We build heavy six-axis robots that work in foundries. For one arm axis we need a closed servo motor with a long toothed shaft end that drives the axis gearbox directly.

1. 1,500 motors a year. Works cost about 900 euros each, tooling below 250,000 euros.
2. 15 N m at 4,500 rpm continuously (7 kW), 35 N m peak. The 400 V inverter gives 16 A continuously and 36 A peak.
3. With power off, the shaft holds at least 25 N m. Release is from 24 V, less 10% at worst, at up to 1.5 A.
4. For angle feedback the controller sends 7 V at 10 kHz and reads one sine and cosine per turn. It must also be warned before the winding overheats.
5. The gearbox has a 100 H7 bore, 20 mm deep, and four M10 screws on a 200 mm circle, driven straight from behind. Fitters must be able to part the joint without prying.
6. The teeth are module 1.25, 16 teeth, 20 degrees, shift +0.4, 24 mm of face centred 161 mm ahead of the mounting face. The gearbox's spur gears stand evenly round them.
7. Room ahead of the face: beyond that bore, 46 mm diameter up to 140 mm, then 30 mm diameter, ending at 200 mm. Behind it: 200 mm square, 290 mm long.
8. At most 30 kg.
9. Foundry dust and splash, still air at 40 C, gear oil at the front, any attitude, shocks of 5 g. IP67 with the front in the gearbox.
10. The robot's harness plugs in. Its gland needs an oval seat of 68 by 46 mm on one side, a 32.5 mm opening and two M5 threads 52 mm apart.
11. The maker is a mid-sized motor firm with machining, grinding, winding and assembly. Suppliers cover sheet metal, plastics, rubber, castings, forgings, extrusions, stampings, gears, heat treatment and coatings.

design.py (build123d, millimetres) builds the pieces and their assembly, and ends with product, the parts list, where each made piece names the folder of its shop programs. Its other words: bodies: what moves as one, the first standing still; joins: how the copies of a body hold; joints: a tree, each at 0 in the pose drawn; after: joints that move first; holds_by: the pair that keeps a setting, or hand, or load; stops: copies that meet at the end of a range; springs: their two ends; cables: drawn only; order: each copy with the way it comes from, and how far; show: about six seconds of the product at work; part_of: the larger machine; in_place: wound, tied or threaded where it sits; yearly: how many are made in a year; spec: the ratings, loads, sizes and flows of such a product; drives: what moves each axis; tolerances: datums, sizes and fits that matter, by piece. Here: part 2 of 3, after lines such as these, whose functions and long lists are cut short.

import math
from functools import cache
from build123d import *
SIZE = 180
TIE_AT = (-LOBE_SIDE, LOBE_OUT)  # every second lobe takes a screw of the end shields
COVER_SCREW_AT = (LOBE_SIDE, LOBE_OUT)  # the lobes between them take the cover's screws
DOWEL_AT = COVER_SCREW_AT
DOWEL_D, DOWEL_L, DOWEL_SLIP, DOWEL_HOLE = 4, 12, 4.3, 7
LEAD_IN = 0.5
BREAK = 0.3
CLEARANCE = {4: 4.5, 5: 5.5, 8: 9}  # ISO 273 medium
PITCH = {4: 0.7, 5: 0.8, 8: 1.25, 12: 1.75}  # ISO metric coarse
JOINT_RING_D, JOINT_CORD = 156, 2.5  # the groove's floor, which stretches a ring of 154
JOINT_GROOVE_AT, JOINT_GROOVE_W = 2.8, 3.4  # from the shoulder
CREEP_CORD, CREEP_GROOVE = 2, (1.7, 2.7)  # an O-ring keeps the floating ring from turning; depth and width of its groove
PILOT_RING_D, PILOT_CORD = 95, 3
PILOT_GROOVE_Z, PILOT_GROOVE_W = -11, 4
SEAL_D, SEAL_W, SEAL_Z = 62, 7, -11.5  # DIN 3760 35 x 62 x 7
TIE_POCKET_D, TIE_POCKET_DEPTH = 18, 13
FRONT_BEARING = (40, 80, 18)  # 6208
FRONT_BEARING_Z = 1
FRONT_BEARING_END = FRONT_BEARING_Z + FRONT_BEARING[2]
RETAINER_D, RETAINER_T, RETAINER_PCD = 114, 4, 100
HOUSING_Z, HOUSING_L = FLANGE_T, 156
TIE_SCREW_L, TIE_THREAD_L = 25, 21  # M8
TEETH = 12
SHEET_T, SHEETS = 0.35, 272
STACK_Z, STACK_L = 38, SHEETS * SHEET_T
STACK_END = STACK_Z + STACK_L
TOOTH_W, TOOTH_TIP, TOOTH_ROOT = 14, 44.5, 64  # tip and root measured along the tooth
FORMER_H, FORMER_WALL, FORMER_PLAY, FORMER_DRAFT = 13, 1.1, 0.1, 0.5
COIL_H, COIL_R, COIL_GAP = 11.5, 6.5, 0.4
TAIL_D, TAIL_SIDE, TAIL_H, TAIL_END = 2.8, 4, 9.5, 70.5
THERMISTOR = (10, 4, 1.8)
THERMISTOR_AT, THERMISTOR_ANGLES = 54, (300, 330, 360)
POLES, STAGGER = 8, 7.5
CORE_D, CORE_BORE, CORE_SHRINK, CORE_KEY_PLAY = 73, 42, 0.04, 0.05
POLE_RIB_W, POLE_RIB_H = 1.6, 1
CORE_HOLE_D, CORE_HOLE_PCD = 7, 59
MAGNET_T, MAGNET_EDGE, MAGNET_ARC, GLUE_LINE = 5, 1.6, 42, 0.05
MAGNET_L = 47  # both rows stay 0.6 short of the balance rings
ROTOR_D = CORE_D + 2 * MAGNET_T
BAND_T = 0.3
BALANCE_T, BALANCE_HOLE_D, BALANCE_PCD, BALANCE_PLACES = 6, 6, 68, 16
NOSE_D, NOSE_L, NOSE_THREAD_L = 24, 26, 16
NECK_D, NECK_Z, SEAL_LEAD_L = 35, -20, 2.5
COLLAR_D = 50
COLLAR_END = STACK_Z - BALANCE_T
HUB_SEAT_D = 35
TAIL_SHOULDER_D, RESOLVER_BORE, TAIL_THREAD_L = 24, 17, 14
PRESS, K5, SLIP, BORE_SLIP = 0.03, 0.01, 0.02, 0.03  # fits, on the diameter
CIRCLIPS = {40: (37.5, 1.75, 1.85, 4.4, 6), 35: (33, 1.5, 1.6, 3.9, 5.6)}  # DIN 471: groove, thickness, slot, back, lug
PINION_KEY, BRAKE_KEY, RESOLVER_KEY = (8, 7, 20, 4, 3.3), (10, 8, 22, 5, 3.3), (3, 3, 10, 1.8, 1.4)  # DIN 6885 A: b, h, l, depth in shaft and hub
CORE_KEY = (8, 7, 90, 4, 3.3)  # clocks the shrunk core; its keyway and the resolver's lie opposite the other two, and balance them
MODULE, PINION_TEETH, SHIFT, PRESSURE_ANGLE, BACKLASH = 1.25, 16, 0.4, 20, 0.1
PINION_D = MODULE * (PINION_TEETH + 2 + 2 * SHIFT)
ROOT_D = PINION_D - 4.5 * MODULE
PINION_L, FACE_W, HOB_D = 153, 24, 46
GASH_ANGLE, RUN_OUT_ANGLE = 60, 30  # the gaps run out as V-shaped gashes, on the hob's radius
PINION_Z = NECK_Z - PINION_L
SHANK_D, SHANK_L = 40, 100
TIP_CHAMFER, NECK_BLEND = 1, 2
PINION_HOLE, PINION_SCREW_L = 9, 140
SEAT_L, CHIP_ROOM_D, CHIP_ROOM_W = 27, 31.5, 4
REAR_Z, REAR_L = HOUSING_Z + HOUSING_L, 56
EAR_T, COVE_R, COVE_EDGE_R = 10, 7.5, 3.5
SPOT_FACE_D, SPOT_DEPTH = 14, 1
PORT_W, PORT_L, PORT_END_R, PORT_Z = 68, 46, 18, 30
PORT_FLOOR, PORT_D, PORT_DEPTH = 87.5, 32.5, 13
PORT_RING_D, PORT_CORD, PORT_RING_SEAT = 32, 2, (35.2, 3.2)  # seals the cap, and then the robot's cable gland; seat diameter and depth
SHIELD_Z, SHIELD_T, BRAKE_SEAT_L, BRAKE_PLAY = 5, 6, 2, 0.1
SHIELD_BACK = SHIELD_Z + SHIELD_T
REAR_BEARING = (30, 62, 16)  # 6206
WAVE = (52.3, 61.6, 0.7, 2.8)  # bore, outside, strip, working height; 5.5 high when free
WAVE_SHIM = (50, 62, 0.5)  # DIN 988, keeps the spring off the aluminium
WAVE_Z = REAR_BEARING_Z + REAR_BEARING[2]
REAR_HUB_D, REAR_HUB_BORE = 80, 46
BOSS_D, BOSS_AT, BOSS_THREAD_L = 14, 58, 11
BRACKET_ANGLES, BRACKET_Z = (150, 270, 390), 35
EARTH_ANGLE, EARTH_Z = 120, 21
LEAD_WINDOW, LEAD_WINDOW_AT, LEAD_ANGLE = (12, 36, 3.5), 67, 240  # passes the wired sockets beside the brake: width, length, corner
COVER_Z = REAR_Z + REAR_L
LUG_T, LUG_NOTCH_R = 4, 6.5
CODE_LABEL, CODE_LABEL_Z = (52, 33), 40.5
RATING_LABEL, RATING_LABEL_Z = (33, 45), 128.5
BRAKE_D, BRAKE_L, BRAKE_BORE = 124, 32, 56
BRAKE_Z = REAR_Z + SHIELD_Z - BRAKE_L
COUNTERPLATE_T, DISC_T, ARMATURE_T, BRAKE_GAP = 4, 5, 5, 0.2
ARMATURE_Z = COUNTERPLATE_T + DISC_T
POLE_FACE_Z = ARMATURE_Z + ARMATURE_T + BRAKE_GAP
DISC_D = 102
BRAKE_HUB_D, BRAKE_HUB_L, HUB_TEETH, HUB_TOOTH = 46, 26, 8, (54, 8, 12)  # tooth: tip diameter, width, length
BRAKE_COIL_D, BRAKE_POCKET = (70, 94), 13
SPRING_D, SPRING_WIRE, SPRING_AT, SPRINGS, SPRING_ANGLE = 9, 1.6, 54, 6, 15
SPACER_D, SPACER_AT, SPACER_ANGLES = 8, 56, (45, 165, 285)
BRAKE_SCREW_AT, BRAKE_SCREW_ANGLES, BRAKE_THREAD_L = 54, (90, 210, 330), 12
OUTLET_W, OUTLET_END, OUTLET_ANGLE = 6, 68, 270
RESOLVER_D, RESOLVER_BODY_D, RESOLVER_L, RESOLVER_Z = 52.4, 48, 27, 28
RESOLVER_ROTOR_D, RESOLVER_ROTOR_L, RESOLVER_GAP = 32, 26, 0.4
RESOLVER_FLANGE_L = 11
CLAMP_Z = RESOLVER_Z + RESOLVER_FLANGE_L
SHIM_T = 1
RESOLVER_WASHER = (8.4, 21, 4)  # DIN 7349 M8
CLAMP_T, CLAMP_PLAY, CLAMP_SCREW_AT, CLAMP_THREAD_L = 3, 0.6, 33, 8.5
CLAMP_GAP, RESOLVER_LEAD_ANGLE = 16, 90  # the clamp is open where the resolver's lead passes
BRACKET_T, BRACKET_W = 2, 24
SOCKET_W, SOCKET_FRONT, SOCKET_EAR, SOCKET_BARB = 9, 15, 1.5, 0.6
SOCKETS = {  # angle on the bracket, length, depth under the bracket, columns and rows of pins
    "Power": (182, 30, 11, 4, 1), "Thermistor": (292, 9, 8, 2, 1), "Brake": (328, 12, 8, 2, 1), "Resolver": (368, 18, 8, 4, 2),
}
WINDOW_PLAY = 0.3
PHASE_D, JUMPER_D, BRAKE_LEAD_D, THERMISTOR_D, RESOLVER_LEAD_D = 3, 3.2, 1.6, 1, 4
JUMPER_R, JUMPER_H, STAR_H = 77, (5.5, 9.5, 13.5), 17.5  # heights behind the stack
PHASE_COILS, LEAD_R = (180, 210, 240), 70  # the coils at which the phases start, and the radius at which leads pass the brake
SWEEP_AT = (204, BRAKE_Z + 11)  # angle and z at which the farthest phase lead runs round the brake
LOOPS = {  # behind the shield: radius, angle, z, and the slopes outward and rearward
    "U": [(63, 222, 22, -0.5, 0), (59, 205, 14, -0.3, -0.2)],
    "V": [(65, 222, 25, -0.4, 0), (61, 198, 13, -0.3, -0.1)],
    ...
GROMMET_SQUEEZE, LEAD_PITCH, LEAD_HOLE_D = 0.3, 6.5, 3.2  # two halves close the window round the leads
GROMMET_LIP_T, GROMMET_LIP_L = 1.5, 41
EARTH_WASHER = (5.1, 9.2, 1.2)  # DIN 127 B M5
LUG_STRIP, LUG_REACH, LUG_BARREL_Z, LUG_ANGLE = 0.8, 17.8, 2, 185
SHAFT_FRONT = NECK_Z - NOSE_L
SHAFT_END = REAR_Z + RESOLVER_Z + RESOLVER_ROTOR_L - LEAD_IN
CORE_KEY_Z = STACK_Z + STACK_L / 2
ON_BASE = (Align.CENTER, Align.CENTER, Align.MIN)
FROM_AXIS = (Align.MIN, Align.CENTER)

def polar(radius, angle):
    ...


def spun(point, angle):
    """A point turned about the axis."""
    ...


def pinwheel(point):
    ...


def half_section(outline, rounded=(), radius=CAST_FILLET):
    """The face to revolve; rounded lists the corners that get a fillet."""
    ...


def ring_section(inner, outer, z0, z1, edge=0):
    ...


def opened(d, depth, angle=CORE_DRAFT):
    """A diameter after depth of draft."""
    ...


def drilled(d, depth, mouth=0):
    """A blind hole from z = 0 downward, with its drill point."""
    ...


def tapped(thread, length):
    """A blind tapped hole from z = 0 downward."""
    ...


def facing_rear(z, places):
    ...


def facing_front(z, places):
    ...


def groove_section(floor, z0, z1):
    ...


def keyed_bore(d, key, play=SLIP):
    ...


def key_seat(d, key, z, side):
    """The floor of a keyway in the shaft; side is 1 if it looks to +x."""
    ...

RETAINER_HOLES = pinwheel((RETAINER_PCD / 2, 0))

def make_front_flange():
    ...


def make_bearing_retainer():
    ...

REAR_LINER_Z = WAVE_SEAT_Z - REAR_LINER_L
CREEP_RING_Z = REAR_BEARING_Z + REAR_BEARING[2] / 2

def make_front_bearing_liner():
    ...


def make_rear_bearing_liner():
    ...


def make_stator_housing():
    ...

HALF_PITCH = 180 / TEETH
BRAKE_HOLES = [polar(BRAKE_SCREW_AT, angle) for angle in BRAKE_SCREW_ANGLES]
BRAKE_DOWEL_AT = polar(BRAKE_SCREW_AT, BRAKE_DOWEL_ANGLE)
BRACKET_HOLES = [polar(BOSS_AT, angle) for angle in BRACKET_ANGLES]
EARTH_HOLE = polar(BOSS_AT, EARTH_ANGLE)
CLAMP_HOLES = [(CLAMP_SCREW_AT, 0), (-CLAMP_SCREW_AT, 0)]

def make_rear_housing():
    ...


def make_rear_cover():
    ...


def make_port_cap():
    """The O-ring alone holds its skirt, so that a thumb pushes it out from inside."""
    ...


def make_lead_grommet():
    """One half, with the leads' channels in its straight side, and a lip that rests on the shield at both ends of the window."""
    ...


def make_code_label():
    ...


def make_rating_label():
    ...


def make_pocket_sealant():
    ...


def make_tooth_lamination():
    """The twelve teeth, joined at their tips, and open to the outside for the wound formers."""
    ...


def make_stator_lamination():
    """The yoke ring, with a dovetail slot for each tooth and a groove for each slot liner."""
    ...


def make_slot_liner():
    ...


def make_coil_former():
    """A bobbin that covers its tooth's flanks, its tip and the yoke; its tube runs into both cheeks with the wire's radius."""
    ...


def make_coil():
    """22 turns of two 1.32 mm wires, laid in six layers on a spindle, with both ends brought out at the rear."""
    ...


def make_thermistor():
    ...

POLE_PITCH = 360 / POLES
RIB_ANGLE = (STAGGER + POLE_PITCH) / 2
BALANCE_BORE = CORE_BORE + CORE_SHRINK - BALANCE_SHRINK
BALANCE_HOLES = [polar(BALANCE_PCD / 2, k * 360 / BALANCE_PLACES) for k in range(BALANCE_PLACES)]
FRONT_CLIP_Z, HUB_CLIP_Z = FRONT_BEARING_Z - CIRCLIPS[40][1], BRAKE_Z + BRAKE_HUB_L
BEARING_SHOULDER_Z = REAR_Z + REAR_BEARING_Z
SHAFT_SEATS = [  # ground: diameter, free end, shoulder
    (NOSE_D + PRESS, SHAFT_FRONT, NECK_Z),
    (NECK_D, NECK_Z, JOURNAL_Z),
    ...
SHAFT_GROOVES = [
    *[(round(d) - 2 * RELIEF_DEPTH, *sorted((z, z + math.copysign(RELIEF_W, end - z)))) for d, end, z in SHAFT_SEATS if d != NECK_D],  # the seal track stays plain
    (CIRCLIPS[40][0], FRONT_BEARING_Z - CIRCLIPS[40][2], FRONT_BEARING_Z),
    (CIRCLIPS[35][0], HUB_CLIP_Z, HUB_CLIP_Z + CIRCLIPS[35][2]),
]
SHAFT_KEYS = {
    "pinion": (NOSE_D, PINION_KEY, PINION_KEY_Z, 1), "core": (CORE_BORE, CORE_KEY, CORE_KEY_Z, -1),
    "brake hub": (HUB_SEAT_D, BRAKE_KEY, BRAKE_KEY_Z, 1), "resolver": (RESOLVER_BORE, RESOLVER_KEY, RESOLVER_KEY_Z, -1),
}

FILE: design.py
def shaft_outline(stock=0):
    """stock: what the seats are larger before grinding."""
    nose, neck, journal, core, hub, rear, tail = [[(d + stock, end, LEAD_IN + stock / 2), (d + stock, z)] for d, end, z in SHAFT_SEATS]
    seal_lead = [(opened(NECK_D, -SEAL_LEAD_L, 20), NECK_Z), (NECK_D + stock, NECK_Z + SEAL_LEAD_L + stock / opened(0, 1, 20)), neck[1]]
    collar = [(COLLAR_D, FRONT_BEARING_END, LEAD_IN), (COLLAR_D, COLLAR_END, LEAD_IN)]
    shoulder = [(TAIL_SHOULDER_D, rear[0][1]), (TAIL_SHOULDER_D, tail[1][1], BREAK)]
    return [(0, SHAFT_FRONT), *nose, *seal_lead, *journal, *collar, *core[::-1], *hub[::-1], *rear[::-1], *shoulder, *tail[::-1], (0, SHAFT_END)]


def make_rotor_shaft():
    with BuildPart() as shaft:
        revolve(half_section(shaft_outline()), Axis.Z)
        for groove in SHAFT_GROOVES:
            revolve(groove_section(*groove), Axis.Z, mode=Mode.SUBTRACT)
        for d, key, z, side in SHAFT_KEYS.values():
            with BuildSketch(key_seat(d, key, z, side)):
                SlotOverall(key[2], key[0])
            extrude(amount=key[1], mode=Mode.SUBTRACT)
        with facing_front(SHAFT_FRONT, [(0, 0)]):
            add(tapped(8, NOSE_THREAD_L), mode=Mode.SUBTRACT)
        with facing_rear(SHAFT_END, [(0, 0)]):
            add(tapped(8, TAIL_THREAD_L), mode=Mode.SUBTRACT)
    return shaft.part


def make_rotor_lamination():
    """The keyway lies half the stagger off a pole, so the rear half of the stack is the same sheet turned over."""
    with BuildPart() as lamination:
        with BuildSketch():
            Circle(CORE_D / 2)
            with PolarLocations(0, POLES, RIB_ANGLE):
                Rectangle(CORE_D / 2 + POLE_RIB_H, POLE_RIB_W, align=FROM_AXIS)
            add(keyed_bore(CORE_BORE, CORE_KEY, CORE_KEY_PLAY), mode=Mode.SUBTRACT)
            with PolarLocations(CORE_HOLE_PCD / 2, POLES, POLE_PITCH / 2):
                Circle(CORE_HOLE_D / 2, mode=Mode.SUBTRACT)
        extrude(amount=SHEET_T)
    return lamination.part


def make_magnet():
    inner, half = CORE_D / 2 + GLUE_LINE, MAGNET_ARC / 2
    with BuildPart() as magnet:
        with BuildSketch():
            with BuildLine():
                ThreePointArc(polar(inner, -half), (inner, 0), polar(inner, half))
                ThreePointArc(polar(inner + MAGNET_EDGE, -half), (ROTOR_D / 2, 0), polar(inner + MAGNET_EDGE, half))
                for angle in (-half, half):
                    Line(polar(inner, angle), polar(inner + MAGNET_EDGE, angle))
            make_face()
        extrude(amount=MAGNET_L)
    return magnet.part


def make_balance_ring():
    with BuildPart() as ring:
        revolve(ring_section(BALANCE_BORE, ROTOR_D, 0, BALANCE_T, LEAD_IN), Axis.Z)
        with Locations(*BALANCE_HOLES):  # for balancing putty
            Hole(BALANCE_HOLE_D / 2)
    return ring.part


def make_magnet_band():
    with BuildPart() as band:
        revolve(ring_section(ROTOR_D + SLIP, ROTOR_D + 2 * BAND_T, 0, STACK_L + 2 * (BALANCE_T - 1)), Axis.Z)
    return band.part


# ================================================================ Pinion
CONE_Z = PINION_L - SHANK_L - (SHANK_D - PINION_D) / 2
SEAT_Z = PINION_L - SEAT_L
PINION_OUTLINE = [(PINION_HOLE, 0), (PINION_D, 0, TIP_CHAMFER), (PINION_D, CONE_Z), (SHANK_D, PINION_L - SHANK_L), (SHANK_D, PINION_L, LEAD_IN)]
PINION_SEAT = [(NOSE_D, PINION_L, LEAD_IN), (NOSE_D, SEAT_Z), (PINION_HOLE, SEAT_Z)]


def tooth_gap():
    """The space between two involute teeth; it lies along x."""
    pitch_r, alpha = MODULE * PINION_TEETH / 2, math.radians(PRESSURE_ANGLE)
    base_r, top_r = pitch_r * math.cos(alpha), PINION_D / 2 + BREAK
    half = (MODULE * (math.pi / 2 - 2 * SHIFT * math.tan(alpha)) + BACKLASH) / 2 / pitch_r - math.tan(alpha) + alpha
    rolls = [math.sqrt((top_r / base_r) ** 2 - 1) * k / 6 for k in range(7)]
    flank = [polar(base_r * math.hypot(1, roll), math.degrees(half + roll - math.atan(roll))) for roll in rolls]
    with BuildSketch(mode=Mode.PRIVATE) as gap:
        with BuildLine():
            for side in (1, -1):
                Spline(*[(x, side * y) for x, y in flank])
            ThreePointArc(flank[0], (ROOT_D / 2, 0), (flank[0][0], -flank[0][1]))
            Polyline(flank[-1], (top_r + 1, 0), (flank[-1][0], -flank[-1][1]))
        make_face()
    return gap.sketch


def make_pinion():
    with BuildPart() as pinion:
        revolve(half_section(PINION_OUTLINE + PINION_SEAT, rounded=(2,), radius=NECK_BLEND), Axis.Z)
        revolve(ring_section(NOSE_D - 1, CHIP_ROOM_D, SEAT_Z, SEAT_Z + CHIP_ROOM_W), Axis.Z, mode=Mode.SUBTRACT)  # chip room for the keyway
        extrude(Pos(0, 0, SEAT_Z + 1) * keyed_bore(NOSE_D, PINION_KEY), amount=SEAT_L, mode=Mode.SUBTRACT)
        with BuildPart(mode=Mode.PRIVATE) as cut:
            extrude(tooth_gap(), amount=FACE_W, dir=(0, 0, 1))
            with BuildSketch(Plane.XY.offset(FACE_W)):
                with BuildLine():
                    Polyline((ROOT_D / 2, 0), *[Vector(ROOT_D / 2, 0) + polar(3 * MODULE, side * GASH_ANGLE / 2) for side in (1, -1)], close=True)
                make_face()
            revolve(axis=Axis(((ROOT_D + HOB_D) / 2, 0, FACE_W), (0, 1, 0)), revolution_arc=RUN_OUT_ANGLE)
        with PolarLocations(0, PINION_TEETH, 180 / PINION_TEETH):
            add(cut.part, mode=Mode.SUBTRACT)
    return pinion.part


# ================================================================ Resolver clamp and socket bracket
def make_resolver_clamp():
    with BuildPart() as clamp:
        revolve(ring_section(RESOLVER_BODY_D + CLAMP_PLAY, REAR_HUB_D, 0, CLAMP_T), Axis.Z)
        with Locations(*CLAMP_HOLES):
            Hole(CLEARANCE[4] / 2)
        with BuildSketch(), PolarLocations(0, 1, RESOLVER_LEAD_ANGLE):
            Rectangle(REAR_HUB_D, CLAMP_GAP, align=FROM_AXIS)
        extrude(amount=CLAMP_T, mode=Mode.SUBTRACT)
        fillet([edge for edge in clamp.edges().filter_by(Axis.Z) if edge.center().Y > CLAMP_GAP], CLAMP_T / 2)
    return clamp.part


def make_socket_bracket():
    """An arc that leaves the port's side free, and holds the sockets a finger apart with their mouths to the rear."""
    with BuildPart() as bracket:
        with BuildSketch():
            SlotArc(Edge.make_three_point_arc(*BRACKET_HOLES), BRACKET_W)
            with Locations(*BRACKET_HOLES):
                Circle(CLEARANCE[4] / 2, mode=Mode.SUBTRACT)
            for angle, length, *_ in SOCKETS.values():
                with PolarLocations(BOSS_AT, 1, angle):
                    Rectangle(SOCKET_W + WINDOW_PLAY, length + WINDOW_PLAY, mode=Mode.SUBTRACT)
        extrude(amount=BRACKET_T)
    return bracket.part


# ================================================================ Bought: brake
SPRING_PLACES = [polar(SPRING_AT, SPRING_ANGLE + k * 360 / SPRINGS) for k in range(SPRINGS)]
SPACER_PLACES = [polar(SPACER_AT, angle) for angle in SPACER_ANGLES]


def hub_teeth(play):
    with BuildSketch(mode=Mode.PRIVATE) as teeth:
        Circle(BRAKE_HUB_D / 2 + play)
        with PolarLocations(0, HUB_TEETH):
            Rectangle(HUB_TOOTH[0] / 2 + play, HUB_TOOTH[1] + 2 * play, align=FROM_AXIS)
    return teeth.sketch


def brake_coil_section():
    """The potted coil and, through a slot in the outer pole, its lead outlet."""
    with BuildSketch(Plane.XY.offset(POLE_FACE_Z), mode=Mode.PRIVATE) as coil:
        Circle(BRAKE_COIL_D[1] / 2)
        with PolarLocations(0, 1, OUTLET_ANGLE):
            Rectangle(OUTLET_END, OUTLET_W, align=FROM_AXIS)
        Circle(BRAKE_COIL_D[0] / 2, mode=Mode.SUBTRACT)
    return coil.sketch


def make_brake_coil():
    with BuildPart() as coil:
        extrude(brake_coil_section(), amount=BRAKE_POCKET)
        with Locations((0, 0, POLE_FACE_Z)):
            Cylinder(BRAKE_D, 1, mode=Mode.SUBTRACT)
    return coil.part


def make_brake_magnet():
    with BuildPart() as magnet:
        revolve(ring_section(BRAKE_BORE, BRAKE_D, POLE_FACE_Z, BRAKE_L, LEAD_IN), Axis.Z)
        extrude(brake_coil_section(), amount=BRAKE_POCKET, mode=Mode.SUBTRACT)
        for places, d in ((SPRING_PLACES, SPRING_D + LEAD_IN), (SPACER_PLACES, 4)):
            with facing_rear(POLE_FACE_Z, places):
                Cylinder(d / 2, BRAKE_POCKET, align=ON_BASE, mode=Mode.SUBTRACT)
        with facing_rear(BRAKE_L, BRAKE_HOLES):
            add(tapped(5, BRAKE_THREAD_L), mode=Mode.SUBTRACT)
        with facing_rear(BRAKE_L, [BRAKE_DOWEL_AT]):
            add(drilled(DOWEL_SLIP, DOWEL_HOLE, BREAK), mode=Mode.SUBTRACT)
    return magnet.part


def make_brake_counterplate():
    with BuildPart() as plate:
        revolve(ring_section(BRAKE_BORE + 2, BRAKE_D, 0, COUNTERPLATE_T, LEAD_IN), Axis.Z)
        with facing_front(0, SPACER_PLACES):
            CounterSinkHole(CLEARANCE[4] / 2, SUNK_HEAD_D / 2, counter_sink_angle=90)
    return plate.part


def make_brake_armature():
    with BuildPart() as armature:
        revolve(ring_section(BRAKE_BORE + 2, BRAKE_D - 1, ARMATURE_Z, ARMATURE_Z + ARMATURE_T), Axis.Z)
        with facing_rear(ARMATURE_Z, SPACER_PLACES):
            Cylinder(SPACER_D / 2 + 0.1, ARMATURE_T, align=ON_BASE, mode=Mode.SUBTRACT)
    return armature.part


def make_brake_disc():
    with BuildPart() as disc:
        with BuildSketch(Plane.XY.offset(COUNTERPLATE_T)):
            Circle(DISC_D / 2)
            add(hub_teeth(0.03), mode=Mode.SUBTRACT)
        extrude(amount=DISC_T)
    return disc.part


def make_brake_hub():
    """The plain end centres the disc as the brake comes on, and the teeth's chamfers lead it in."""
    with BuildPart() as hub:
        extrude(hub_teeth(0), amount=HUB_TOOTH[2])
        chamfer(hub.faces().sort_by(Axis.Z)[-1].edges(), 2 * LEAD_IN)
        revolve(half_section([(0, 0), (BRAKE_HUB_D, 0), (BRAKE_HUB_D, BRAKE_HUB_L, 2 * LEAD_IN), (0, BRAKE_HUB_L)]), Axis.Z)
        extrude(keyed_bore(HUB_SEAT_D, BRAKE_KEY), amount=BRAKE_HUB_L, mode=Mode.SUBTRACT)
    return hub.part


def make_tube(bore, d, length):
    """Spacers, washers and shims; a coil spring at its fitted length."""
    with BuildPart() as tube:
        revolve(ring_section(bore, d, 0, length), Axis.Z)
    return tube.part


# ================================================================ Bought: resolver and sockets
def make_resolver_stator():
    bore, flange = RESOLVER_ROTOR_D + 2 * RESOLVER_GAP, RESOLVER_FLANGE_L
    with BuildPart() as stator:
        revolve(half_section([
            (bore, 4), (RESOLVER_BODY_D - 3, 4), (RESOLVER_BODY_D - 3, 0), (RESOLVER_D, 0, BREAK), (RESOLVER_D, flange), (RESOLVER_BODY_D, flange),
            (RESOLVER_BODY_D, RESOLVER_L, BREAK), (RESOLVER_BODY_D - 3, RESOLVER_L), (RESOLVER_BODY_D - 3, RESOLVER_L - 3), (bore, RESOLVER_L - 3)]), Axis.Z)
    return stator.part


def make_resolver_rotor():
    sleeve, waist = RESOLVER_BORE + 5, RESOLVER_ROTOR_D - 5
    with BuildPart() as rotor:
        revolve(ring_section(RESOLVER_BORE, sleeve, 0, RESOLVER_ROTOR_L, BREAK), Axis.Z)
        revolve(ring_section(sleeve - 1, RESOLVER_ROTOR_D, 4, RESOLVER_ROTOR_L - 2, LEAD_IN), Axis.Z)
        revolve(groove_section(waist, 12, 15), Axis.Z, mode=Mode.SUBTRACT)  # between the rotary transformer and the poles
        extrude(keyed_bore(RESOLVER_BORE, RESOLVER_KEY), amount=RESOLVER_ROTOR_L, mode=Mode.SUBTRACT)
    return rotor.part


def make_socket(name):
    """A keyed socket that is wired first, and then snaps through its panel from below; the panel's underside is z = 0."""
    _, length, back, columns, rows = SOCKETS[name]
    mouth, floor = (SOCKET_W - 2, length - 2), BRACKET_T + 2
    with BuildPart() as socket:
        with Locations((0, 0, -back)):
            Box(SOCKET_W, length, back + SOCKET_FRONT, align=ON_BASE)
        with Locations((0, 0, -SOCKET_EAR)):
            Box(mouth[0], length + 2 * SOCKET_EAR, SOCKET_EAR, align=ON_BASE)
        with BuildSketch(Plane.YZ):
            with BuildLine():
                Polyline((length / 2 - 1, BRACKET_T), (length / 2 + SOCKET_BARB, BRACKET_T), (length / 2 - 1, SOCKET_FRONT), close=True)
            make_face()
            mirror(about=Plane.YZ)
        extrude(amount=2, both=True)
        with BuildSketch(Plane.XY.offset(floor)) as cavity:
            Rectangle(*mouth)
            chamfer(cavity.vertices().group_by(Axis.X)[0].sort_by(Axis.Y)[0], 1.8)  # the key
        extrude(amount=SOCKET_FRONT, mode=Mode.SUBTRACT)
        with Locations((0, 0, floor)), GridLocations(mouth[0] / rows, mouth[1] / columns, rows, columns):
            Cylinder(mouth[1] / columns / 6, SOCKET_FRONT - floor - 3, align=ON_BASE)
    return socket.part


def make_earth_lug():
    with BuildPart() as lug:
        with BuildSketch():
            Circle(4.75)
            Rectangle(10, 3.4, align=FROM_AXIS)
            Circle(2.65, mode=Mode.SUBTRACT)
        extrude(amount=LUG_STRIP)
        with BuildSketch(Plane.YZ.offset(LUG_REACH)), Locations((0, LUG_BARREL_Z)):
            Circle(2.45)
        extrude(amount=-10.5)
    return lug.part


# ================================================================ Bought: bearings, seals and fasteners
CAP_HEADS = {4: (7, 3), 5: (8.5, 4), 8: (13, 6)}  # ISO 4762: head, key
SUNK_HEAD_D = 8.96  # ISO 10642 M4
LOCK_WASHER = (8.1, 12.7, 2)  # DIN 7980 M8
BALL_SHARE = 0.3  # ball diameter over outside less bore


def make_bearing_inner(bore, d, width):
    """The inner ring with its nine balls."""
    ball = BALL_SHARE * (d - bore)
    with BuildPart() as ring:
        revolve(ring_section(bore, bore + ball, 0, width, LEAD_IN), Axis.Z)
        with Locations((0, 0, width / 2)), PolarLocations((bore + d) / 4, 9):
            Sphere(ball / 2)
    return ring.part


def make_bearing_outer(bore, d, width):
    """The outer ring with its raceway and both gap seals."""
    ball = BALL_SHARE * (d - bore)
    with BuildPart() as ring:
        revolve(ring_section(d - ball, d, 0, width, LEAD_IN), Axis.Z)
        with Locations((0, 0, width / 2)):
            Torus((bore + d) / 4, ball / 2 + SLIP, mode=Mode.SUBTRACT)
        for z in (LEAD_IN, width - LEAD_IN - 1):
            revolve(ring_section(bore + ball + 0.1, d - ball + 2, z, z + 1), Axis.Z)
    return ring.part


def make_wave_spring():
    bore, d, strip, height = WAVE
    wave = (height - strip) / 2
    rims = [Edge.make_spline([(*polar(r, angle), wave + wave * math.cos(math.radians(3 * angle))) for angle in range(0, 360, 10)], periodic=True) for r in (bore / 2, d / 2)]
    with BuildPart() as spring:
        extrude(Face.make_surface_from_curves(*rims), amount=strip, dir=(0, 0, 1))
    return spring.part


def make_circlip(shaft):
    groove, thickness, _, back, lug = CIRCLIPS[shaft]
    inner, gap = groove / 2, shaft / 7
    across = gap / 2 + 2.5
    with BuildPart() as ring:
        with BuildSketch():
            with Locations((0, 0.2 * back)):
                Circle(inner + 0.8 * back)
            Rectangle(gap + 10, inner + lug, align=(Align.CENTER, Align.MAX))
            Circle(inner + lug, mode=Mode.INTERSECT)
            Circle(inner, mode=Mode.SUBTRACT)
            Rectangle(gap, shaft, align=(Align.CENTER, Align.MAX), mode=Mode.SUBTRACT)
            with Locations(*[(x, -math.sqrt((inner + lug - 2.5) ** 2 - across**2)) for x in (-across, across)]):
                Circle(1.25, mode=Mode.SUBTRACT)
        extrude(amount=thickness)
    return ring.part


def make_shaft_seal():
    """The open side with the garter spring looks to the gearbox oil at z = 0; a second lip keeps dust off."""
    d, w = NECK_D, SEAL_W
    with BuildPart() as seal:
        revolve(half_section([
            (SEAL_D, 0, BREAK), (SEAL_D, w, LEAD_IN), (d, w), (d, w - 0.5), (d + 3, w - 2), (d, 2), (d + 3, 0.4), (d + 5.5, 0.4), (d + 5.5, 3),
            (d + 4.5, 3.5), (d + 5.5, w - 2), (SEAL_D - 5, w - 2), (SEAL_D - 4, 0)]), Axis.Z)
        with Locations((0, 0, 2.2)):
            Torus(d / 2 + 2.9, 0.8)
    return seal.part


def make_o_ring(bore, cord):
    with BuildPart() as ring:
        Torus((bore + cord) / 2, cord / 2)
    return ring.part


def make_key(width, height, length, *_):
    with BuildPart() as key:
        with BuildSketch():
            SlotOverall(length, width)
        extrude(amount=height)
        chamfer(key.edges().filter_by(Plane.XY), BREAK)
    return key.part


def make_dowel():
    with BuildPart() as dowel:
        revolve(half_section([(0, 0), (DOWEL_D, 0, 0.4), (DOWEL_D, DOWEL_L, 0.4), (0, DOWEL_L)]), Axis.Z)
    return dowel.part


def make_screw(d, length, head, key):
    """head: its outline from the shank to the axis."""
    with BuildPart() as screw:
        revolve(half_section([(0, -length), (d, -length, PITCH[d] / 2), *head]), Axis.Z)
        with BuildSketch(Plane.XY.offset(head[-1][1])):
            RegularPolygon(key / 2, 6, major_radius=False)
        extrude(amount=-0.7 * key, mode=Mode.SUBTRACT)
    return screw.part


def make_cap_screw(d, length):
    head, key = CAP_HEADS[d]
    return make_screw(d, length, [(d, 0), (head, 0), (head, d, d / 10), (0, d)], key)


def make_button_screw(length):
    return make_screw(5, length, [(5, 0), (9.5, 0), (9.5, 0.4), (8.6, 1.1), (6.6, 2.1), (3.8, 2.75), (0, 2.75)], 3)


def make_sunk_screw(length):
    return make_screw(4, length, [(4, (4 - SUNK_HEAD_D) / 2), (SUNK_HEAD_D, 0), (0, 0)], 2.5)


# ================================================================ Assembly
MOTOR = Plane(origin=(0, 0, SIZE / 2), x_dir=(0, 1, 0), z_dir=(1, 0, 0))
OVER = Rot(180, 0, 0)
TOOTH_ANGLES = [k * 360 / TEETH for k in range(TEETH)]
POLE_ANGLES = [k * POLE_PITCH for k in range(POLES)]
SPRING_Z, SPRING_L = BRAKE_Z + ARMATURE_Z + ARMATURE_T, BRAKE_GAP + BRAKE_POCKET
RESOLVER_END = REAR_Z + RESOLVER_Z + RESOLVER_ROTOR_L
JOINT_RING_AT = JOINT_GROOVE_AT + JOINT_GROOVE_W / 2


def at(z, place=(0, 0), angle=0):
    """A place in the motor."""
    return MOTOR.location * Pos(*place, z) * Rot(0, 0, angle)


def on_top(z, height):
    return at(z, (0, height)) * Rot(-90, 0, 0)


def in_window(name):
    return at(REAR_Z + BRACKET_Z, angle=SOCKETS[name][0]) * Pos(BOSS_AT, 0)


def in_keyway(name):
    return at(0) * key_seat(*SHAFT_KEYS[name]).location


if __name__ == "__main__":
    stator_sheet, rotor_sheet, liner, former, coil, magnet = make_stator_lamination(), make_rotor_lamination(), make_slot_liner(), make_coil_former(), make_coil(), make_magnet()
    balance_ring, thermistor, sealant, dowel, joint_ring = make_balance_ring(), make_thermistor(), make_pocket_sealant(), make_dowel(), make_o_ring(JOINT_RING_D, JOINT_CORD)
    tie_screw, lock_washer, cover_screw, retainer_screw = make_cap_screw(8, TIE_SCREW_L), make_tube(*LOCK_WASHER), make_button_screw(12), make_sunk_screw(12)
    brake_screw, small_screw, spacer_screw, grommet, tooth_sheet = make_cap_screw(5, 12), make_cap_screw(4, 10), make_sunk_screw(25), make_lead_grommet(), make_tooth_lamination()
    brake_spring, brake_spacer = make_tube(SPRING_D - 2 * SPRING_WIRE, SPRING_D, SPRING_L), make_tube(CLEARANCE[4], SPACER_D, POLE_FACE_Z - COUNTERPLATE_T)
    assembly = Compound(children=[
        at(HOUSING_Z) * make_stator_housing(),  # Stator housing-1
        at(0) * make_front_flange(),  # Front flange-1
        at(REAR_Z) * make_rear_housing(),  # Rear housing-1
        at(COVER_Z) * make_rear_cover(),  # Rear cover-1
        on_top(REAR_Z + PORT_Z, PORT_FLOOR) * make_port_cap(),  # Port cap-1
        on_top(REAR_Z + PORT_Z, PORT_FLOOR - PORT_RING_SEAT[1] + PORT_CORD / 2) * make_o_ring(PORT_RING_D, PORT_CORD),  # Port O-ring-1
        on_top(CODE_LABEL_Z, SIZE / 2) * make_code_label(),  # Code label-1
        on_top(RATING_LABEL_Z, SIZE / 2) * make_rating_label(),  # Rating label-1
        at(PILOT_GROOVE_Z + PILOT_GROOVE_W / 2) * make_o_ring(PILOT_RING_D, PILOT_CORD),  # Pilot O-ring-1
        *[at(z) * joint_ring for z in (HOUSING_Z + JOINT_RING_AT, REAR_Z - JOINT_RING_AT, COVER_Z - JOINT_RING_AT)],  # Joint O-ring
        *[at(z - DOWEL_L / 2, place) * dowel for z, place in ((HOUSING_Z, DOWEL_AT), (REAR_Z, DOWEL_AT), (REAR_Z + SHIELD_Z, BRAKE_DOWEL_AT))],  # Dowel
        *[at(TIE_POCKET_DEPTH, place) * OVER * tie_screw for place in pinwheel(TIE_AT)],  # Flange screw
        *[at(0, angle=angle) * sealant for angle in (0, 90, 180, 270)],  # Pocket sealant
        *[at(REAR_Z + EAR_T, place) * lock_washer for place in pinwheel(TIE_AT)],  # Lock washer
        *[at(REAR_Z + EAR_T + LOCK_WASHER[2], place) * tie_screw for place in pinwheel(TIE_AT)],  # Rear housing screw
        *[at(COVER_Z + LUG_T, place) * cover_screw for place in pinwheel(COVER_SCREW_AT)],  # Cover screw
        *[at(STACK_Z + k * SHEET_T) * stator_sheet for k in range(SHEETS)],  # Stator lamination
        *[at(STACK_Z + k * SHEET_T) * tooth_sheet for k in range(SHEETS)],  # Tooth lamination
        *[at(STACK_Z - COIL_H, angle=angle + HALF_PITCH) * liner for angle in TOOTH_ANGLES],  # Slot liner
        *[at(STACK_Z, angle=angle) * former for angle in TOOTH_ANGLES],  # Coil former
        *[at(STACK_Z, angle=angle) * coil for angle in TOOTH_ANGLES],  # Coil
        *[at(STACK_END + COIL_H, polar(THERMISTOR_AT, angle), angle) * thermistor for angle in THERMISTOR_ANGLES],  # Thermistor
        at(0) * make_rotor_shaft(),  # Rotor shaft-1
        in_keyway("pinion") * make_key(*PINION_KEY),  # Pinion key-1
        in_keyway("core") * make_key(*CORE_KEY),  # Core key-1
        in_keyway("brake hub") * make_key(*BRAKE_KEY),  # Brake key-1
        in_keyway("resolver") * make_key(*RESOLVER_KEY),  # Resolver key-1
        *[at(z) * balance_ring for z in (COLLAR_END, STACK_END)],  # Balance ring
        *[at(STACK_Z + k * SHEET_T, angle=180) * rotor_sheet for k in range(SHEETS // 2)],  # Rotor lamination
        *[at(STACK_Z + (k + 1) * SHEET_T, angle=180) * OVER * rotor_sheet for k in range(SHEETS // 2, SHEETS)],  # Rotor lamination
        *[at(CORE_KEY_Z - MAGNET_L, angle=angle + STAGGER / 2) * magnet for angle in POLE_ANGLES],  # Magnet
        *[at(CORE_KEY_Z, angle=angle - STAGGER / 2) * magnet for angle in POLE_ANGLES],  # Magnet
        at(COLLAR_END + 1) * make_magnet_band(),  # Magnet band-1
        at(PINION_Z) * make_pinion(),  # Pinion-1
        at(PINION_Z) * OVER * make_cap_screw(8, PINION_SCREW_L),  # Pinion screw-1

        at(SEAL_Z) * make_shaft_seal(),  # Shaft seal-1
        at(FRONT_BEARING_Z) * make_front_bearing_liner(),  # Front bearing liner-1
        at(FRONT_BEARING_Z) * make_bearing_inner(*FRONT_BEARING),  # Front bearing inner ring-1
        at(FRONT_BEARING_Z) * make_bearing_outer(*FRONT_BEARING),  # Front bearing outer ring-1
        at(FRONT_CLIP_Z) * make_circlip(40),  # Bearing circlip-1
        at(FRONT_BEARING_END) * make_bearing_retainer(),  # Bearing retainer-1
        *[at(FRONT_BEARING_END + RETAINER_T, place) * retainer_screw for place in RETAINER_HOLES],  # Retainer screw
        at(REAR_Z + REAR_LINER_Z) * make_rear_bearing_liner(),  # Rear bearing liner-1
        at(REAR_Z + CREEP_RING_Z) * make_o_ring(REAR_BEARING[1], CREEP_CORD),  # Bearing O-ring-1
        at(BEARING_SHOULDER_Z) * make_bearing_inner(*REAR_BEARING),  # Rear bearing inner ring-1
        at(BEARING_SHOULDER_Z) * make_bearing_outer(*REAR_BEARING),  # Rear bearing outer ring-1
        at(REAR_Z + WAVE_Z) * make_wave_spring(),  # Wave spring-1
        at(REAR_Z + WAVE_Z + WAVE[3]) * make_tube(*WAVE_SHIM),  # Spring shim-1
        at(BRAKE_Z) * make_brake_magnet(),  # Brake magnet-1
        at(BRAKE_Z) * make_brake_coil(),  # Brake coil-1
        at(BRAKE_Z) * make_brake_armature(),  # Brake armature-1
        at(BRAKE_Z) * make_brake_disc(),  # Brake disc-1
        at(BRAKE_Z) * make_brake_counterplate(),  # Brake counterplate-1
        at(BRAKE_Z) * make_brake_hub(),  # Brake hub-1
        *[at(SPRING_Z, place) * brake_spring for place in SPRING_PLACES],  # Brake spring
        *[at(BRAKE_Z + COUNTERPLATE_T, place) * brake_spacer for place in SPACER_PLACES],  # Brake spacer
        *[at(BRAKE_Z, place) * OVER * spacer_screw for place in SPACER_PLACES],  # Brake spacer screw
        at(HUB_CLIP_Z) * make_circlip(35),  # Hub circlip-1
        *[at(REAR_Z + SHIELD_BACK - SPOT_DEPTH, place) * brake_screw for place in BRAKE_HOLES],  # Brake screw
        at(REAR_Z + RESOLVER_Z - SHIM_T) * make_tube(RESOLVER_BORE, TAIL_SHOULDER_D, SHIM_T),  # Resolver shim-1
        at(REAR_Z + RESOLVER_Z, angle=180) * make_resolver_rotor(),  # Resolver rotor-1
        at(REAR_Z + RESOLVER_Z) * make_resolver_stator(),  # Resolver stator-1
        at(RESOLVER_END) * make_tube(*RESOLVER_WASHER),  # Resolver washer-1
        at(RESOLVER_END + RESOLVER_WASHER[2]) * make_cap_screw(8, 16),  # Resolver bolt-1
        at(REAR_Z + CLAMP_Z) * make_resolver_clamp(),  # Resolver clamp-1
        *[at(REAR_Z + CLAMP_Z + CLAMP_T, place) * small_screw for place in CLAMP_HOLES],  # Clamp screw
        at(REAR_Z + BRACKET_Z) * make_socket_bracket(),  # Socket bracket-1
        *[at(REAR_Z + BRACKET_Z + BRACKET_T, place) * small_screw for place in BRACKET_HOLES],  # Bracket screw
        in_window("Power") * make_socket("Power"),  # Power socket-1
        in_window("Thermistor") * make_socket("Thermistor"),  # Thermistor socket-1
        in_window("Brake") * make_socket("Brake"),  # Brake socket-1
        in_window("Resolver") * make_socket("Resolver"),  # Resolver socket-1
        at(REAR_Z + EARTH_Z, EARTH_HOLE, LUG_ANGLE) * make_earth_lug(),  # Earth lug-1
        at(REAR_Z + EARTH_Z + LUG_STRIP, EARTH_HOLE) * make_tube(*EARTH_WASHER),  # Earth washer-1
        at(REAR_Z + EARTH_Z + LUG_STRIP + EARTH_WASHER[2], EARTH_HOLE) * make_cap_screw(5, 10),  # Earth screw-1
        *[at(REAR_Z + SHIELD_Z, polar(LEAD_WINDOW_AT, LEAD_ANGLE), LEAD_ANGLE + turn) * grommet for turn in (0, 180)],  # Lead grommet
    ])


# ================================================================ Product
def copies(name, count):
    return [f"{name}-{k + 1}" for k in range(count)]


def made(folder, material, finish):
    return {"folder": folder, "material": material, "finish": finish}


def bought(name, material, finish, grams, **more):
    return {"bought": name, "material": material, "finish": finish, "grams": grams, **more}


def put(names, way, travel):
    return {"put": [names] if isinstance(names, str) else names, "from": way, "travel": travel}


def stacking(sheets):
    return [{"put": sheets[:1]}, *[put(sheet, REAR, 1) for sheet in sheets[1:]]]


def fit(d, z, band, side=1):
    """A diameter at z, with its tolerance; side is -1 where a keyway or tab lies on +x."""
    return {"at": [side * d / 2, 0, z], "size": band}


def liner_fits(bore, d, length, lands=1):
    """lands: into how many a groove parts the bore."""
    return {"features": [fit(d, length / 2, "js6"), *[fit(bore, length * (k + 0.5) / lands, "JS6") for k in range(lands)]]}


def lead(d, finish, *points):
    """A cable through points of the motor, each with its heading."""
    return {"d": d, "finish": finish, "through": [["stator", list(MOTOR.from_local_coords(p)), [h[2], h[0], h[1]]] for p, h in points]}


def station(radius, angle, z, out=0, along=0, up=0):
    """A point about the axis, with a heading outward, along the circle and to the rear."""
    return (*polar(radius, angle), z), tuple(Vector(*spun((out, along), angle), up).normalized())


def tail(angle, side, **heading):
    """The end of a coil's wire: side -1 is its start, 1 its finish."""
    end = TAIL_END - TAIL_D / 2
    return station(math.hypot(end, TAIL_SIDE), angle + side * math.degrees(math.atan2(TAIL_SIDE, end)), STACK_END + TAIL_H, **heading)


def through_shield(hole, side=0):
    """Both ends of one of the grommet's holes, -2 to 2; side: a wire's place beside the hole's centre."""
    place = spun((LEAD_WINDOW_AT, hole * LEAD_PITCH + side), LEAD_ANGLE)
    return [((*place, REAR_Z + z), (0, 0, 1)) for z in (SHIELD_Z - BRAKE_SEAT_L, SHIELD_BACK + GROMMET_LIP_T)]


def contact(name, column):
    """Where a wire enters the back of a socket; column counts pitches from its middle."""
    angle, length, back, columns, _ = SOCKETS[name]
    return (*spun((BOSS_AT, column * (length - 2) / columns), angle), REAR_Z + BRACKET_Z - back), (0, 0, 1)


def loop(name, along, grown=0):
    """The way of a lead behind the shield; grown moves the second wire of a pair outward."""
    return [station(radius + grown, angle, REAR_Z + z, out, along, up) for radius, angle, z, out, up in LOOPS[name]]


def phase_wiring(k, finish):
    """The lead of one phase, and the jumpers behind the yoke that put its four coils in series."""
    coil, level, hole = PHASE_COILS[k], JUMPER_H[k], k - 2
    sweep = min((LEAD_ANGLE + math.degrees(hole * LEAD_PITCH / LEAD_WINDOW_AT) - coil) / 40, 1)
    round_brake = [station(LEAD_R, *SWEEP_AT, along=1, up=0.35)] if k == 0 else []
    cables = [lead(PHASE_D, finish, tail(coil, -1, along=sweep, up=1), *round_brake, *through_shield(hole), *loop("UVW"[k], -1), contact("Power", 1.5 - k))]
    climb = (level - TAIL_H) / 10
    for start in range(coil, coil + 270, 90):
        arc = [station(JUMPER_R, start + step, STACK_END + level, along=1) for step in (20, 45, 70)]
        cables.append(lead(JUMPER_D, finish, tail(start, 1, out=0.6, along=1, up=climb), *arc, tail(start + 90, -1, out=-0.6, along=1, up=-climb)))
    return cables


def star_link(coil):
    return lead(JUMPER_D, "blue plastic", tail(coil, 1, along=1, up=0.8), station(LEAD_R + 1, coil + 18, STACK_END + STAR_H, along=1), tail(coil + 30, 1, along=1, up=-0.8))


def thermistor_wiring():
    """The three thermistors in series; both ends pass over the formers' cheeks and round the brake to their socket."""
    z, end = STACK_END + COIL_H + THERMISTOR[2] / 2, THERMISTOR_AT + THERMISTOR[0] / 2
    side, first, last = math.degrees(THERMISTOR[1] / 2 / THERMISTOR_AT), THERMISTOR_ANGLES[0], THERMISTOR_ANGLES[-1]
    chain = [[station(THERMISTOR_AT, a + side, z, along=1), station(THERMISTOR_AT, b - side, z, along=1)] for a, b in zip(THERMISTOR_ANGLES, THERMISTOR_ANGLES[1:])]
    ends = []
    for angle, column in ((first, -0.5), (last, 0.5)):
        radius = LEAD_R + 3 * column
        over_cheek = [station(end, angle, z, out=1, up=0.6), station(TOOTH_ROOT, angle, STACK_END + FORMER_H + 1.2, out=1, up=0.2)]
        round_brake = [station(radius, a, BRAKE_Z + 5, along=-1) for a in range(angle - 10, LEAD_ANGLE + 20, -20)]
        ends.append([*over_cheek, *round_brake, *through_shield(1, 1.2 * column), *loop("thermistor", 1, 2 * column), contact("Thermistor", column)])
    return [lead(THERMISTOR_D, "yellow plastic", *points) for points in chain + ends]


def brake_lead(column, finish):
    outlet = (*spun((OUTLET_END - 3, -OUTLET_W / 2), OUTLET_ANGLE), BRAKE_Z + POLE_FACE_Z + BRAKE_POCKET / 2 - 3 * column), (*spun((0, -1), OUTLET_ANGLE), 0)
    return lead(BRAKE_LEAD_D, finish, outlet, *through_shield(2, -BRAKE_LEAD_D * column), *loop("brake", 1, 4 * column), contact("Brake", column))


def earth_lead():
    heading = Vector(*polar(1, LUG_ANGLE))
    barrel = Vector(*EARTH_HOLE, REAR_Z + EARTH_Z + LUG_BARREL_Z) + heading * LUG_REACH
    return lead(PHASE_D, "#8fb528 plastic", (tuple(barrel), tuple(heading)), *loop("earth", 1), contact("Power", -1.5))


def resolver_lead():
    outlet = station(RESOLVER_BODY_D / 2, RESOLVER_LEAD_ANGLE, REAR_Z + RESOLVER_Z + RESOLVER_L - 5, out=1)
    return lead(RESOLVER_LEAD_D, "grey plastic", outlet, *loop("resolver", -1), contact("Resolver", 0))


FRONT, REAR, UP, SIDE, OTHER_SIDE = [-1, 0, 0], [1, 0, 0], [0, 0, 1], [0, 1, 0], [0, -1, 0]
PAINT = "#c4c4bd paint"
BRAKE = "spring-applied servo holding brake 32 N m, 24 V 33 W, bore 35, 124 x 32"
RESOLVER = "resolver size 21, one speed, 7 V 10 kHz, bore 17 with keyway"
FRONT_BALLS, REAR_BALLS = "deep groove ball bearing 6208-2RZ C3, 40 x 80 x 18", "deep groove ball bearing 6206-2RZ C3, 30 x 62 x 16"
STATOR_SHEETS, TOOTH_SHEETS, ROTOR_SHEETS = copies("Stator lamination", SHEETS), copies("Tooth lamination", SHEETS), copies("Rotor lamination", SHEETS)
LINERS, FORMERS, COILS, MAGNETS = copies("Slot liner", TEETH), copies("Coil former", TEETH), copies("Coil", TEETH), copies("Magnet", 2 * POLES)
GROMMETS, SOCKET_COPIES = copies("Lead grommet", 2), [f"{name} socket-1" for name in SOCKETS]
BRAKE_PARTS = [
    "Brake magnet-1", "Brake coil-1", "Brake armature-1", "Brake disc-1", "Brake counterplate-1",
    *copies("Brake spring", SPRINGS), *copies("Brake spacer", 3), *copies("Brake spacer screw", 3),
]
AXIS_AT = [0, 0, SIZE / 2]

product = {
    "name": "Robot axis servo motor with pinion, 15 N m, 7 kW",
    "yearly": 1500,
    "part_of": "heavy six-axis industrial robot",
    "pieces": {
        "Stator housing": made("stator_housing", "aluminium 6063-T6", PAINT),
        "Front flange": made("front_flange", "aluminium A356", "bright aluminium"),  # face and pilot bare, the rim painted like the body
        "Rear housing": made("rear_housing", "aluminium A356", PAINT),
        "Rear cover": made("rear_cover", "aluminium A356", PAINT),
        "Port cap": made("port_cap", "PBT-GF30", "#d6d2c4 plastic"),
        "Code label": made("code_label", "PET", "white plastic"),
        "Rating label": made("rating_label", "PET", "white plastic"),
        "Stator lamination": made("stator_lamination", "electrical steel M270-35A", "grey steel"),
        "Tooth lamination": made("tooth_lamination", "electrical steel M270-35A", "grey steel"),
        "Slot liner": made("slot_liner", "PPS-GF40", "#efe6c8 plastic"),
        "Coil former": made("coil_former", "PPS-GF40", "black plastic"),
        "Rotor shaft": made("rotor_shaft", "alloy steel 42CrMo4", "bright steel"),
        "Rotor lamination": made("rotor_lamination", "electrical steel M270-35A", "grey steel"),
        "Balance ring": made("balance_ring", "brass C360", "brass"),
        "Pinion": made("pinion", "case-hardening steel 16MnCr5", "bright steel"),  # the flanks are not honed, and the backlash allows for the quench
        "Front bearing liner": made("front_bearing_liner", "steel C45", "bright steel"),
        "Rear bearing liner": made("rear_bearing_liner", "steel C45", "bright steel"),
        "Bearing retainer": made("bearing_retainer", "mild steel S235", "zinc steel"),
        "Resolver clamp": made("resolver_clamp", "mild steel S235", "zinc steel"),
        "Socket bracket": made("socket_bracket", "galvanised steel DX51D", "zinc steel"),
        "Lead grommet": made("lead_grommet", "silicone", "#a8452f rubber"),
        "Coil": bought("enamelled copper wire 2 x 1.32, class H, 22 turns", "copper", "copper", 140),
        "Thermistor": bought("PTC thermistor 150 C, DIN 44081", "ceramic in PTFE", "blue plastic", 0.2),
        "Magnet": bought("arc magnet NdFeB N42UH, 47 x 27 x 5", "neodymium", "nickel", 39),
        "Magnet band": bought("glass banding tape with epoxy, 0.3", "glass fibre", "#c9c79a plastic", 15),
        "Front bearing inner ring": bought(FRONT_BALLS, "bearing steel 100Cr6", "bright steel", 180),
        "Front bearing outer ring": bought(FRONT_BALLS, "bearing steel 100Cr6", "bright steel", 190),
        "Rear bearing inner ring": bought(REAR_BALLS, "bearing steel 100Cr6", "bright steel", 95),
        "Rear bearing outer ring": bought(REAR_BALLS, "bearing steel 100Cr6", "bright steel", 105),
        "Wave spring": bought("wave spring washer for bearing 6206, 61.6 x 52.3 x 0.7, 120 N", "spring steel", "bright steel", 4.6),
        "Spring shim": bought("shim ring 50 x 62 x 0.5, steel, DIN 988", "steel", "bright steel", 4.1),
        "Bearing circlip": bought("shaft circlip DIN 471 40 x 1.75, groove 37.5 x 1.85", "spring steel", "blackened spring steel", 6, flexible=True),
        "Hub circlip": bought("shaft circlip DIN 471 35 x 1.5, groove 33 x 1.6", "spring steel", "blackened spring steel", 4, flexible=True),
        "Pinion key": bought("parallel key DIN6885 A 8 x 7 x 20, steel C45", "steel C45", "bright steel", 8),
        "Core key": bought("parallel key DIN6885 A 8 x 7 x 90, steel C45", "steel C45", "bright steel", 39),
        "Brake key": bought("parallel key DIN6885 A 10 x 8 x 22, steel C45", "steel C45", "bright steel", 12),
        "Resolver key": bought("parallel key DIN6885 A 3 x 3 x 10, steel C45", "steel C45", "bright steel", 0.7),
        "Shaft seal": bought("rotary shaft seal 35 x 62 x 7, type AS, FKM", "rubber FKM", "#5c403a rubber", 30),
        "Pilot O-ring": {"bought": "ORING 95x3", "material": "rubber FKM", "finish": "black rubber"},
        "Joint O-ring": {"bought": "ORING 154x2.5", "material": "rubber FKM", "finish": "black rubber"},
        "Bearing O-ring": {"bought": "ORING 62x2", "material": "rubber FKM", "finish": "black rubber"},
        "Port O-ring": {"bought": "ORING 32x2", "material": "rubber FKM", "finish": "black rubber"},
        "Pocket sealant": bought("polyurethane sealant", "rubber", "#cfcdc0 rubber", 2.5),
        "Brake magnet": bought(BRAKE, "mild steel S235", "zinc steel", 955, threads=[
            {"male": False, "d": 5, "pitch": PITCH[5], "from": [x, y, BRAKE_L], "to": [x, y, BRAKE_L - BRAKE_THREAD_L]} for x, y in BRAKE_HOLES]),
        "Brake coil": bought(BRAKE, "copper", "copper", 270),
        "Brake armature": bought(BRAKE, "mild steel S235", "nitrided grey steel", 355),
        "Brake disc": bought(BRAKE, "steel with bonded linings", "#3a342c plastic", 145),
        "Brake counterplate": bought(BRAKE, "mild steel S235", "nitrided grey steel", 290),
        "Brake hub": bought(BRAKE, "steel C45", "blackened steel", 160),
        "Brake spring": bought(BRAKE, "spring steel", "bright steel", 2),  # 18 free, 170 N as fitted
        "Brake spacer": bought(BRAKE, "steel C45", "zinc steel", 3),
        "Brake spacer screw": bought(BRAKE, "steel", "blackened steel", 3),
        "Resolver stator": bought(RESOLVER, "steel and copper", "stainless steel", 190),
        "Resolver rotor": bought(RESOLVER, "steel and copper", "#6f8a2e paint", 90),
        "Resolver shim": bought("shim ring 17 x 24 x 1, steel, DIN 988", "steel", "bright steel", 1.8),
        "Resolver washer": bought("heavy washer M8, DIN 7349, 8.4 x 21 x 4", "steel", "zinc steel", 9.1),
        "Power socket": bought("keyed panel socket, 4 poles in line, 600 V 40 A", "PA6", "black plastic", 14),
        "Resolver socket": bought("keyed panel socket, 8 poles, 250 V 5 A", "PA6", "white plastic", 6),
        "Brake socket": bought("keyed panel socket, 2 poles, 250 V 9 A", "PA6", "grey plastic", 3),
        "Thermistor socket": bought("keyed panel socket, 2 poles, 250 V 5 A", "PA6", "yellow plastic", 2),
        "Earth lug": bought("earth cable lug M5, 2.5 mm2", "copper, tinned", "tin", 0.9),
        "Earth washer": bought("spring lock washer M5, DIN 127 B, 5.1 x 9.2 x 1.2", "spring steel", "zinc steel", 0.4),
        "Dowel": {"bought": "ISO2338 4x12"},
        "Lock washer": bought("spring lock washer M8, DIN 7980, square section, 8.1 x 12.7 x 2", "spring steel", PAINT, 1.1),
        "Pinion screw": {"bought": "ISO4762 M8x140", "finish": "#5fb8a5 paint"},
        "Flange screw": {"bought": "ISO4762 M8x25", "finish": "zinc steel"},
        # The screws that show at the rear, and their washers, get their colour from a last coat on the whole motor
        "Rear housing screw": {"bought": "ISO4762 M8x25", "finish": PAINT},
        "Cover screw": {"bought": "ISO7380 M5x12", "material": "stainless steel 304", "finish": PAINT},
        "Retainer screw": {"bought": "ISO10642 M4x12"},
        "Brake screw": {"bought": "ISO4762 M5x12"},
        "Resolver bolt": {"bought": "ISO4762 M8x16"},
        "Clamp screw": {"bought": "ISO4762 M4x10"},
        "Bracket screw": {"bought": "ISO4762 M4x10"},
        "Earth screw": {"bought": "ISO4762 M5x10", "finish": "zinc steel"},
    },
    "bodies": {
        "stator": ["Stator housing-1"],
        "rotor": [
            "Rotor shaft-1", "Pinion-1", "Pinion screw-1", "Pinion key-1", "Core key-1", "Brake key-1", "Resolver key-1", *ROTOR_SHEETS, *MAGNETS, "Magnet band-1",
            *copies("Balance ring", 2), "Front bearing inner ring-1", "Rear bearing inner ring-1", "Bearing circlip-1", "Hub circlip-1",
            "Brake hub-1", "Brake disc-1", "Resolver shim-1", "Resolver rotor-1", "Resolver washer-1", "Resolver bolt-1",
        ],
        "brake armature": ["Brake armature-1"],
    },
    "joins": [
        # The three stacks are baked together with their bonding varnish.
        *[[a, b, "glue"] for sheets in (STATOR_SHEETS, TOOTH_SHEETS, ROTOR_SHEETS) for a, b in zip(sheets, sheets[1:])],
        # The housing is shrunk on at 200 C. It grips the yoke up to 165 C, and closes the dovetails round the teeth.
        *[[sheet, "Stator housing-1", "press"] for sheet in STATOR_SHEETS],
        *[[sheet, "Rotor shaft-1", "press"] for sheet in ROTOR_SHEETS],
        # The impregnating resin bonds dovetails, liners, formers, coils and thermistors, all over and to the whole stack
        [TOOTH_SHEETS[0], STATOR_SHEETS[0], "glue"],
        *[[liner, coil, "glue"] for liner, coil in zip(LINERS, COILS)],
        *[[former, TOOTH_SHEETS[0], "glue"] for former in FORMERS],
        *[[coil, former, "glue"] for coil, former in zip(COILS, FORMERS)],
        *[[f"Thermistor-{k + 1}", COILS[TOOTH_ANGLES.index(angle % 360)], "glue"] for k, angle in enumerate(THERMISTOR_ANGLES)],
        # Core and balance rings go on warm; the pinion and the bearings' inner rings are pressed on with the shaft's other end on an anvil.
        *[[ring, "Rotor shaft-1", "press"] for ring in (*copies("Balance ring", 2), "Pinion-1", "Front bearing inner ring-1", "Rear bearing inner ring-1")],
        *[[magnet, ROTOR_SHEETS[SHEETS // 4 * (1 if k < POLES else 3)], "glue"] for k, magnet in enumerate(MAGNETS)],  # bonded over their whole length
        *[["Magnet band-1", ring, "glue"] for ring in copies("Balance ring", 2)],
        *[[clip, "Rotor shaft-1", "snap"] for clip in ("Bearing circlip-1", "Hub circlip-1")],
        ["Shaft seal-1", "Front flange-1", "press"], ["Dowel-1", "Front flange-1", "press"], ["Dowel-2", "Rear housing-1", "press"], ["Dowel-3", "Rear housing-1", "press"],
        ["Front bearing liner-1", "Front flange-1", "press"], ["Rear bearing liner-1", "Rear housing-1", "press"],  # the castings are warmed
        *[[plug, other, "glue"] for plug, screw in zip(copies("Pocket sealant", 4), copies("Flange screw", 4)) for other in ("Front flange-1", screw)],
        *[[socket, "Socket bracket-1", "snap"] for socket in SOCKET_COPIES],
        *[[half, "Rear housing-1", "press"] for half in GROMMETS],
        ["Port O-ring-1", "Rear housing-1", "press"], ["Port cap-1", "Port O-ring-1", "press"],
        ["Code label-1", "Stator housing-1", "glue"], ["Rating label-1", "Stator housing-1", "glue"],
    ],
    "joints": [
        {"name": "shaft", "type": "hinge", "on": "stator", "moves": "rotor", "at": AXIS_AT, "axis": REAR, "after": {"brake release": BRAKE_GAP}},
        # The brake's own coil pulls the armature to the end of this range; its springs push it back.
        {"name": "brake release", "type": "slide", "on": "stator", "moves": "brake armature", "at": [SPRING_Z, 0, SIZE / 2], "axis": REAR,
         "range": [0, BRAKE_GAP], "holds_by": ["Brake armature-1", "Brake disc-1"]},
    ],
    "stops": [
        {"joint": "brake release", "at": 0, "between": ["Brake armature-1", "Brake disc-1"]},
        {"joint": "brake release", "at": BRAKE_GAP, "between": ["Brake armature-1", "Brake magnet-1"]},
    ],
    "springs": [
        {"copy": f"Brake spring-{k + 1}", "from": ["brake armature", list(at(SPRING_Z, place).position)], "to": ["stator", list(at(SPRING_Z + SPRING_L, place).position)]}
        for k, place in enumerate(SPRING_PLACES)
    ],
    "drives": [{"joint": "shaft", "by": ["Coil-1", "Magnet-1"], "rated": 15, "peak": 35, "speed": 4500 * 6, "brake": True}],
    # The robot's harness comes through its gland, which is screwed on in the cap's place, and plugs into the four sockets; drives, fuses and stop circuit are in the controller.
    # Power socket: the axis inverter, 400 V three-phase, 14 A rated and 32 A peak, through 2.5 mm2 PTFE leads to the star winding; earth to its own screw.
    # Brake socket: 24 V 1.4 A from the controller's brake output to the brake coil.
    # Thermistor socket: 2.5 V 2 mA from the controller's thermistor input to the PTC chain.
    # Resolver socket: 7 V 10 kHz 50 mA from the measuring board, with sine and cosine back, in three screened pairs.
    # The stop button opens the inverter's contactors and the brake output, and the springs close the brake.
    "cables": [
        *phase_wiring(0, "brown plastic"), *phase_wiring(1, "black plastic"), *phase_wiring(2, "grey plastic"),
        *[star_link(coil + 270) for coil in PHASE_COILS[:2]], earth_lead(),
        brake_lead(-0.5, "red plastic"), brake_lead(0.5, "black plastic"), *thermistor_wiring(), resolver_lead(),
    ],
    # Every screw without a lock washer goes in with thread locker.
    "order": [
        {"group": "yoke", "steps": stacking(STATOR_SHEETS)},
        *[{"group": f"bobbin {k + 1}", "steps": [{"put": [FORMERS[k]]}, {"put": [COILS[k]], "in_place": "wound"}]} for k in range(TEETH)],
        # The stator is joined on a mandrel in its bore. It gets its leads and its two sockets, and is tested and impregnated.
        {"group": "wound stator", "steps": [
            *stacking(TOOTH_SHEETS), *[put(f"@bobbin {k + 1}", [0, *polar(1, angle)], 25) for k, angle in enumerate(TOOTH_ANGLES)],
            put("@yoke", FRONT, 115), put(LINERS, FRONT, 125), put(copies("Thermistor", 3), REAR, 10),
        ]},
        {"group": "drive end", "steps": [
            {"put": ["Front flange-1"]}, put("Front bearing liner-1", REAR, 30), put(["Front bearing outer ring-1", "Front bearing inner ring-1"], REAR, 30), put("Bearing retainer-1", REAR, 15),
            put(copies("Retainer screw", 4), REAR, 20), put("Dowel-1", REAR, 15), put("Joint O-ring-1", REAR, 15),
        ]},
        {"group": "housed stator", "steps": [{"put": ["Stator housing-1"]}, put("@wound stator", REAR, 160), put("@drive end", FRONT, 20), put(copies("Flange screw", 4), FRONT, 45)]},
        # Bearing grease keeps shim and wave spring in the shield until it is on.
        {"group": "rear shield", "steps": [
            {"put": ["Rear housing-1"]}, put("Rear bearing liner-1", FRONT, 40), put("Bearing O-ring-1", FRONT, 30), put("Spring shim-1", FRONT, 40), put("Wave spring-1", FRONT, 40),
            put(["Dowel-2", "Dowel-3"], FRONT, 25), put("Joint O-ring-2", FRONT, 15),
        ]},
        {"group": "rotor core", "steps": stacking(ROTOR_SHEETS)},
        # The motor is built on its shaft, which stands on an anvil for each press fit, so that no pressing force passes a bearing's balls.
        {"put": ["Rotor shaft-1"]}, put("Balance ring-1", REAR, 200), put("Core key-1", OTHER_SIDE, 15), put("@rotor core", REAR, 195),
        *[put(magnet, [0, *polar(1, k * POLE_PITCH)], 15) for k, magnet in enumerate(MAGNETS)], put("Balance ring-2", REAR, 100),
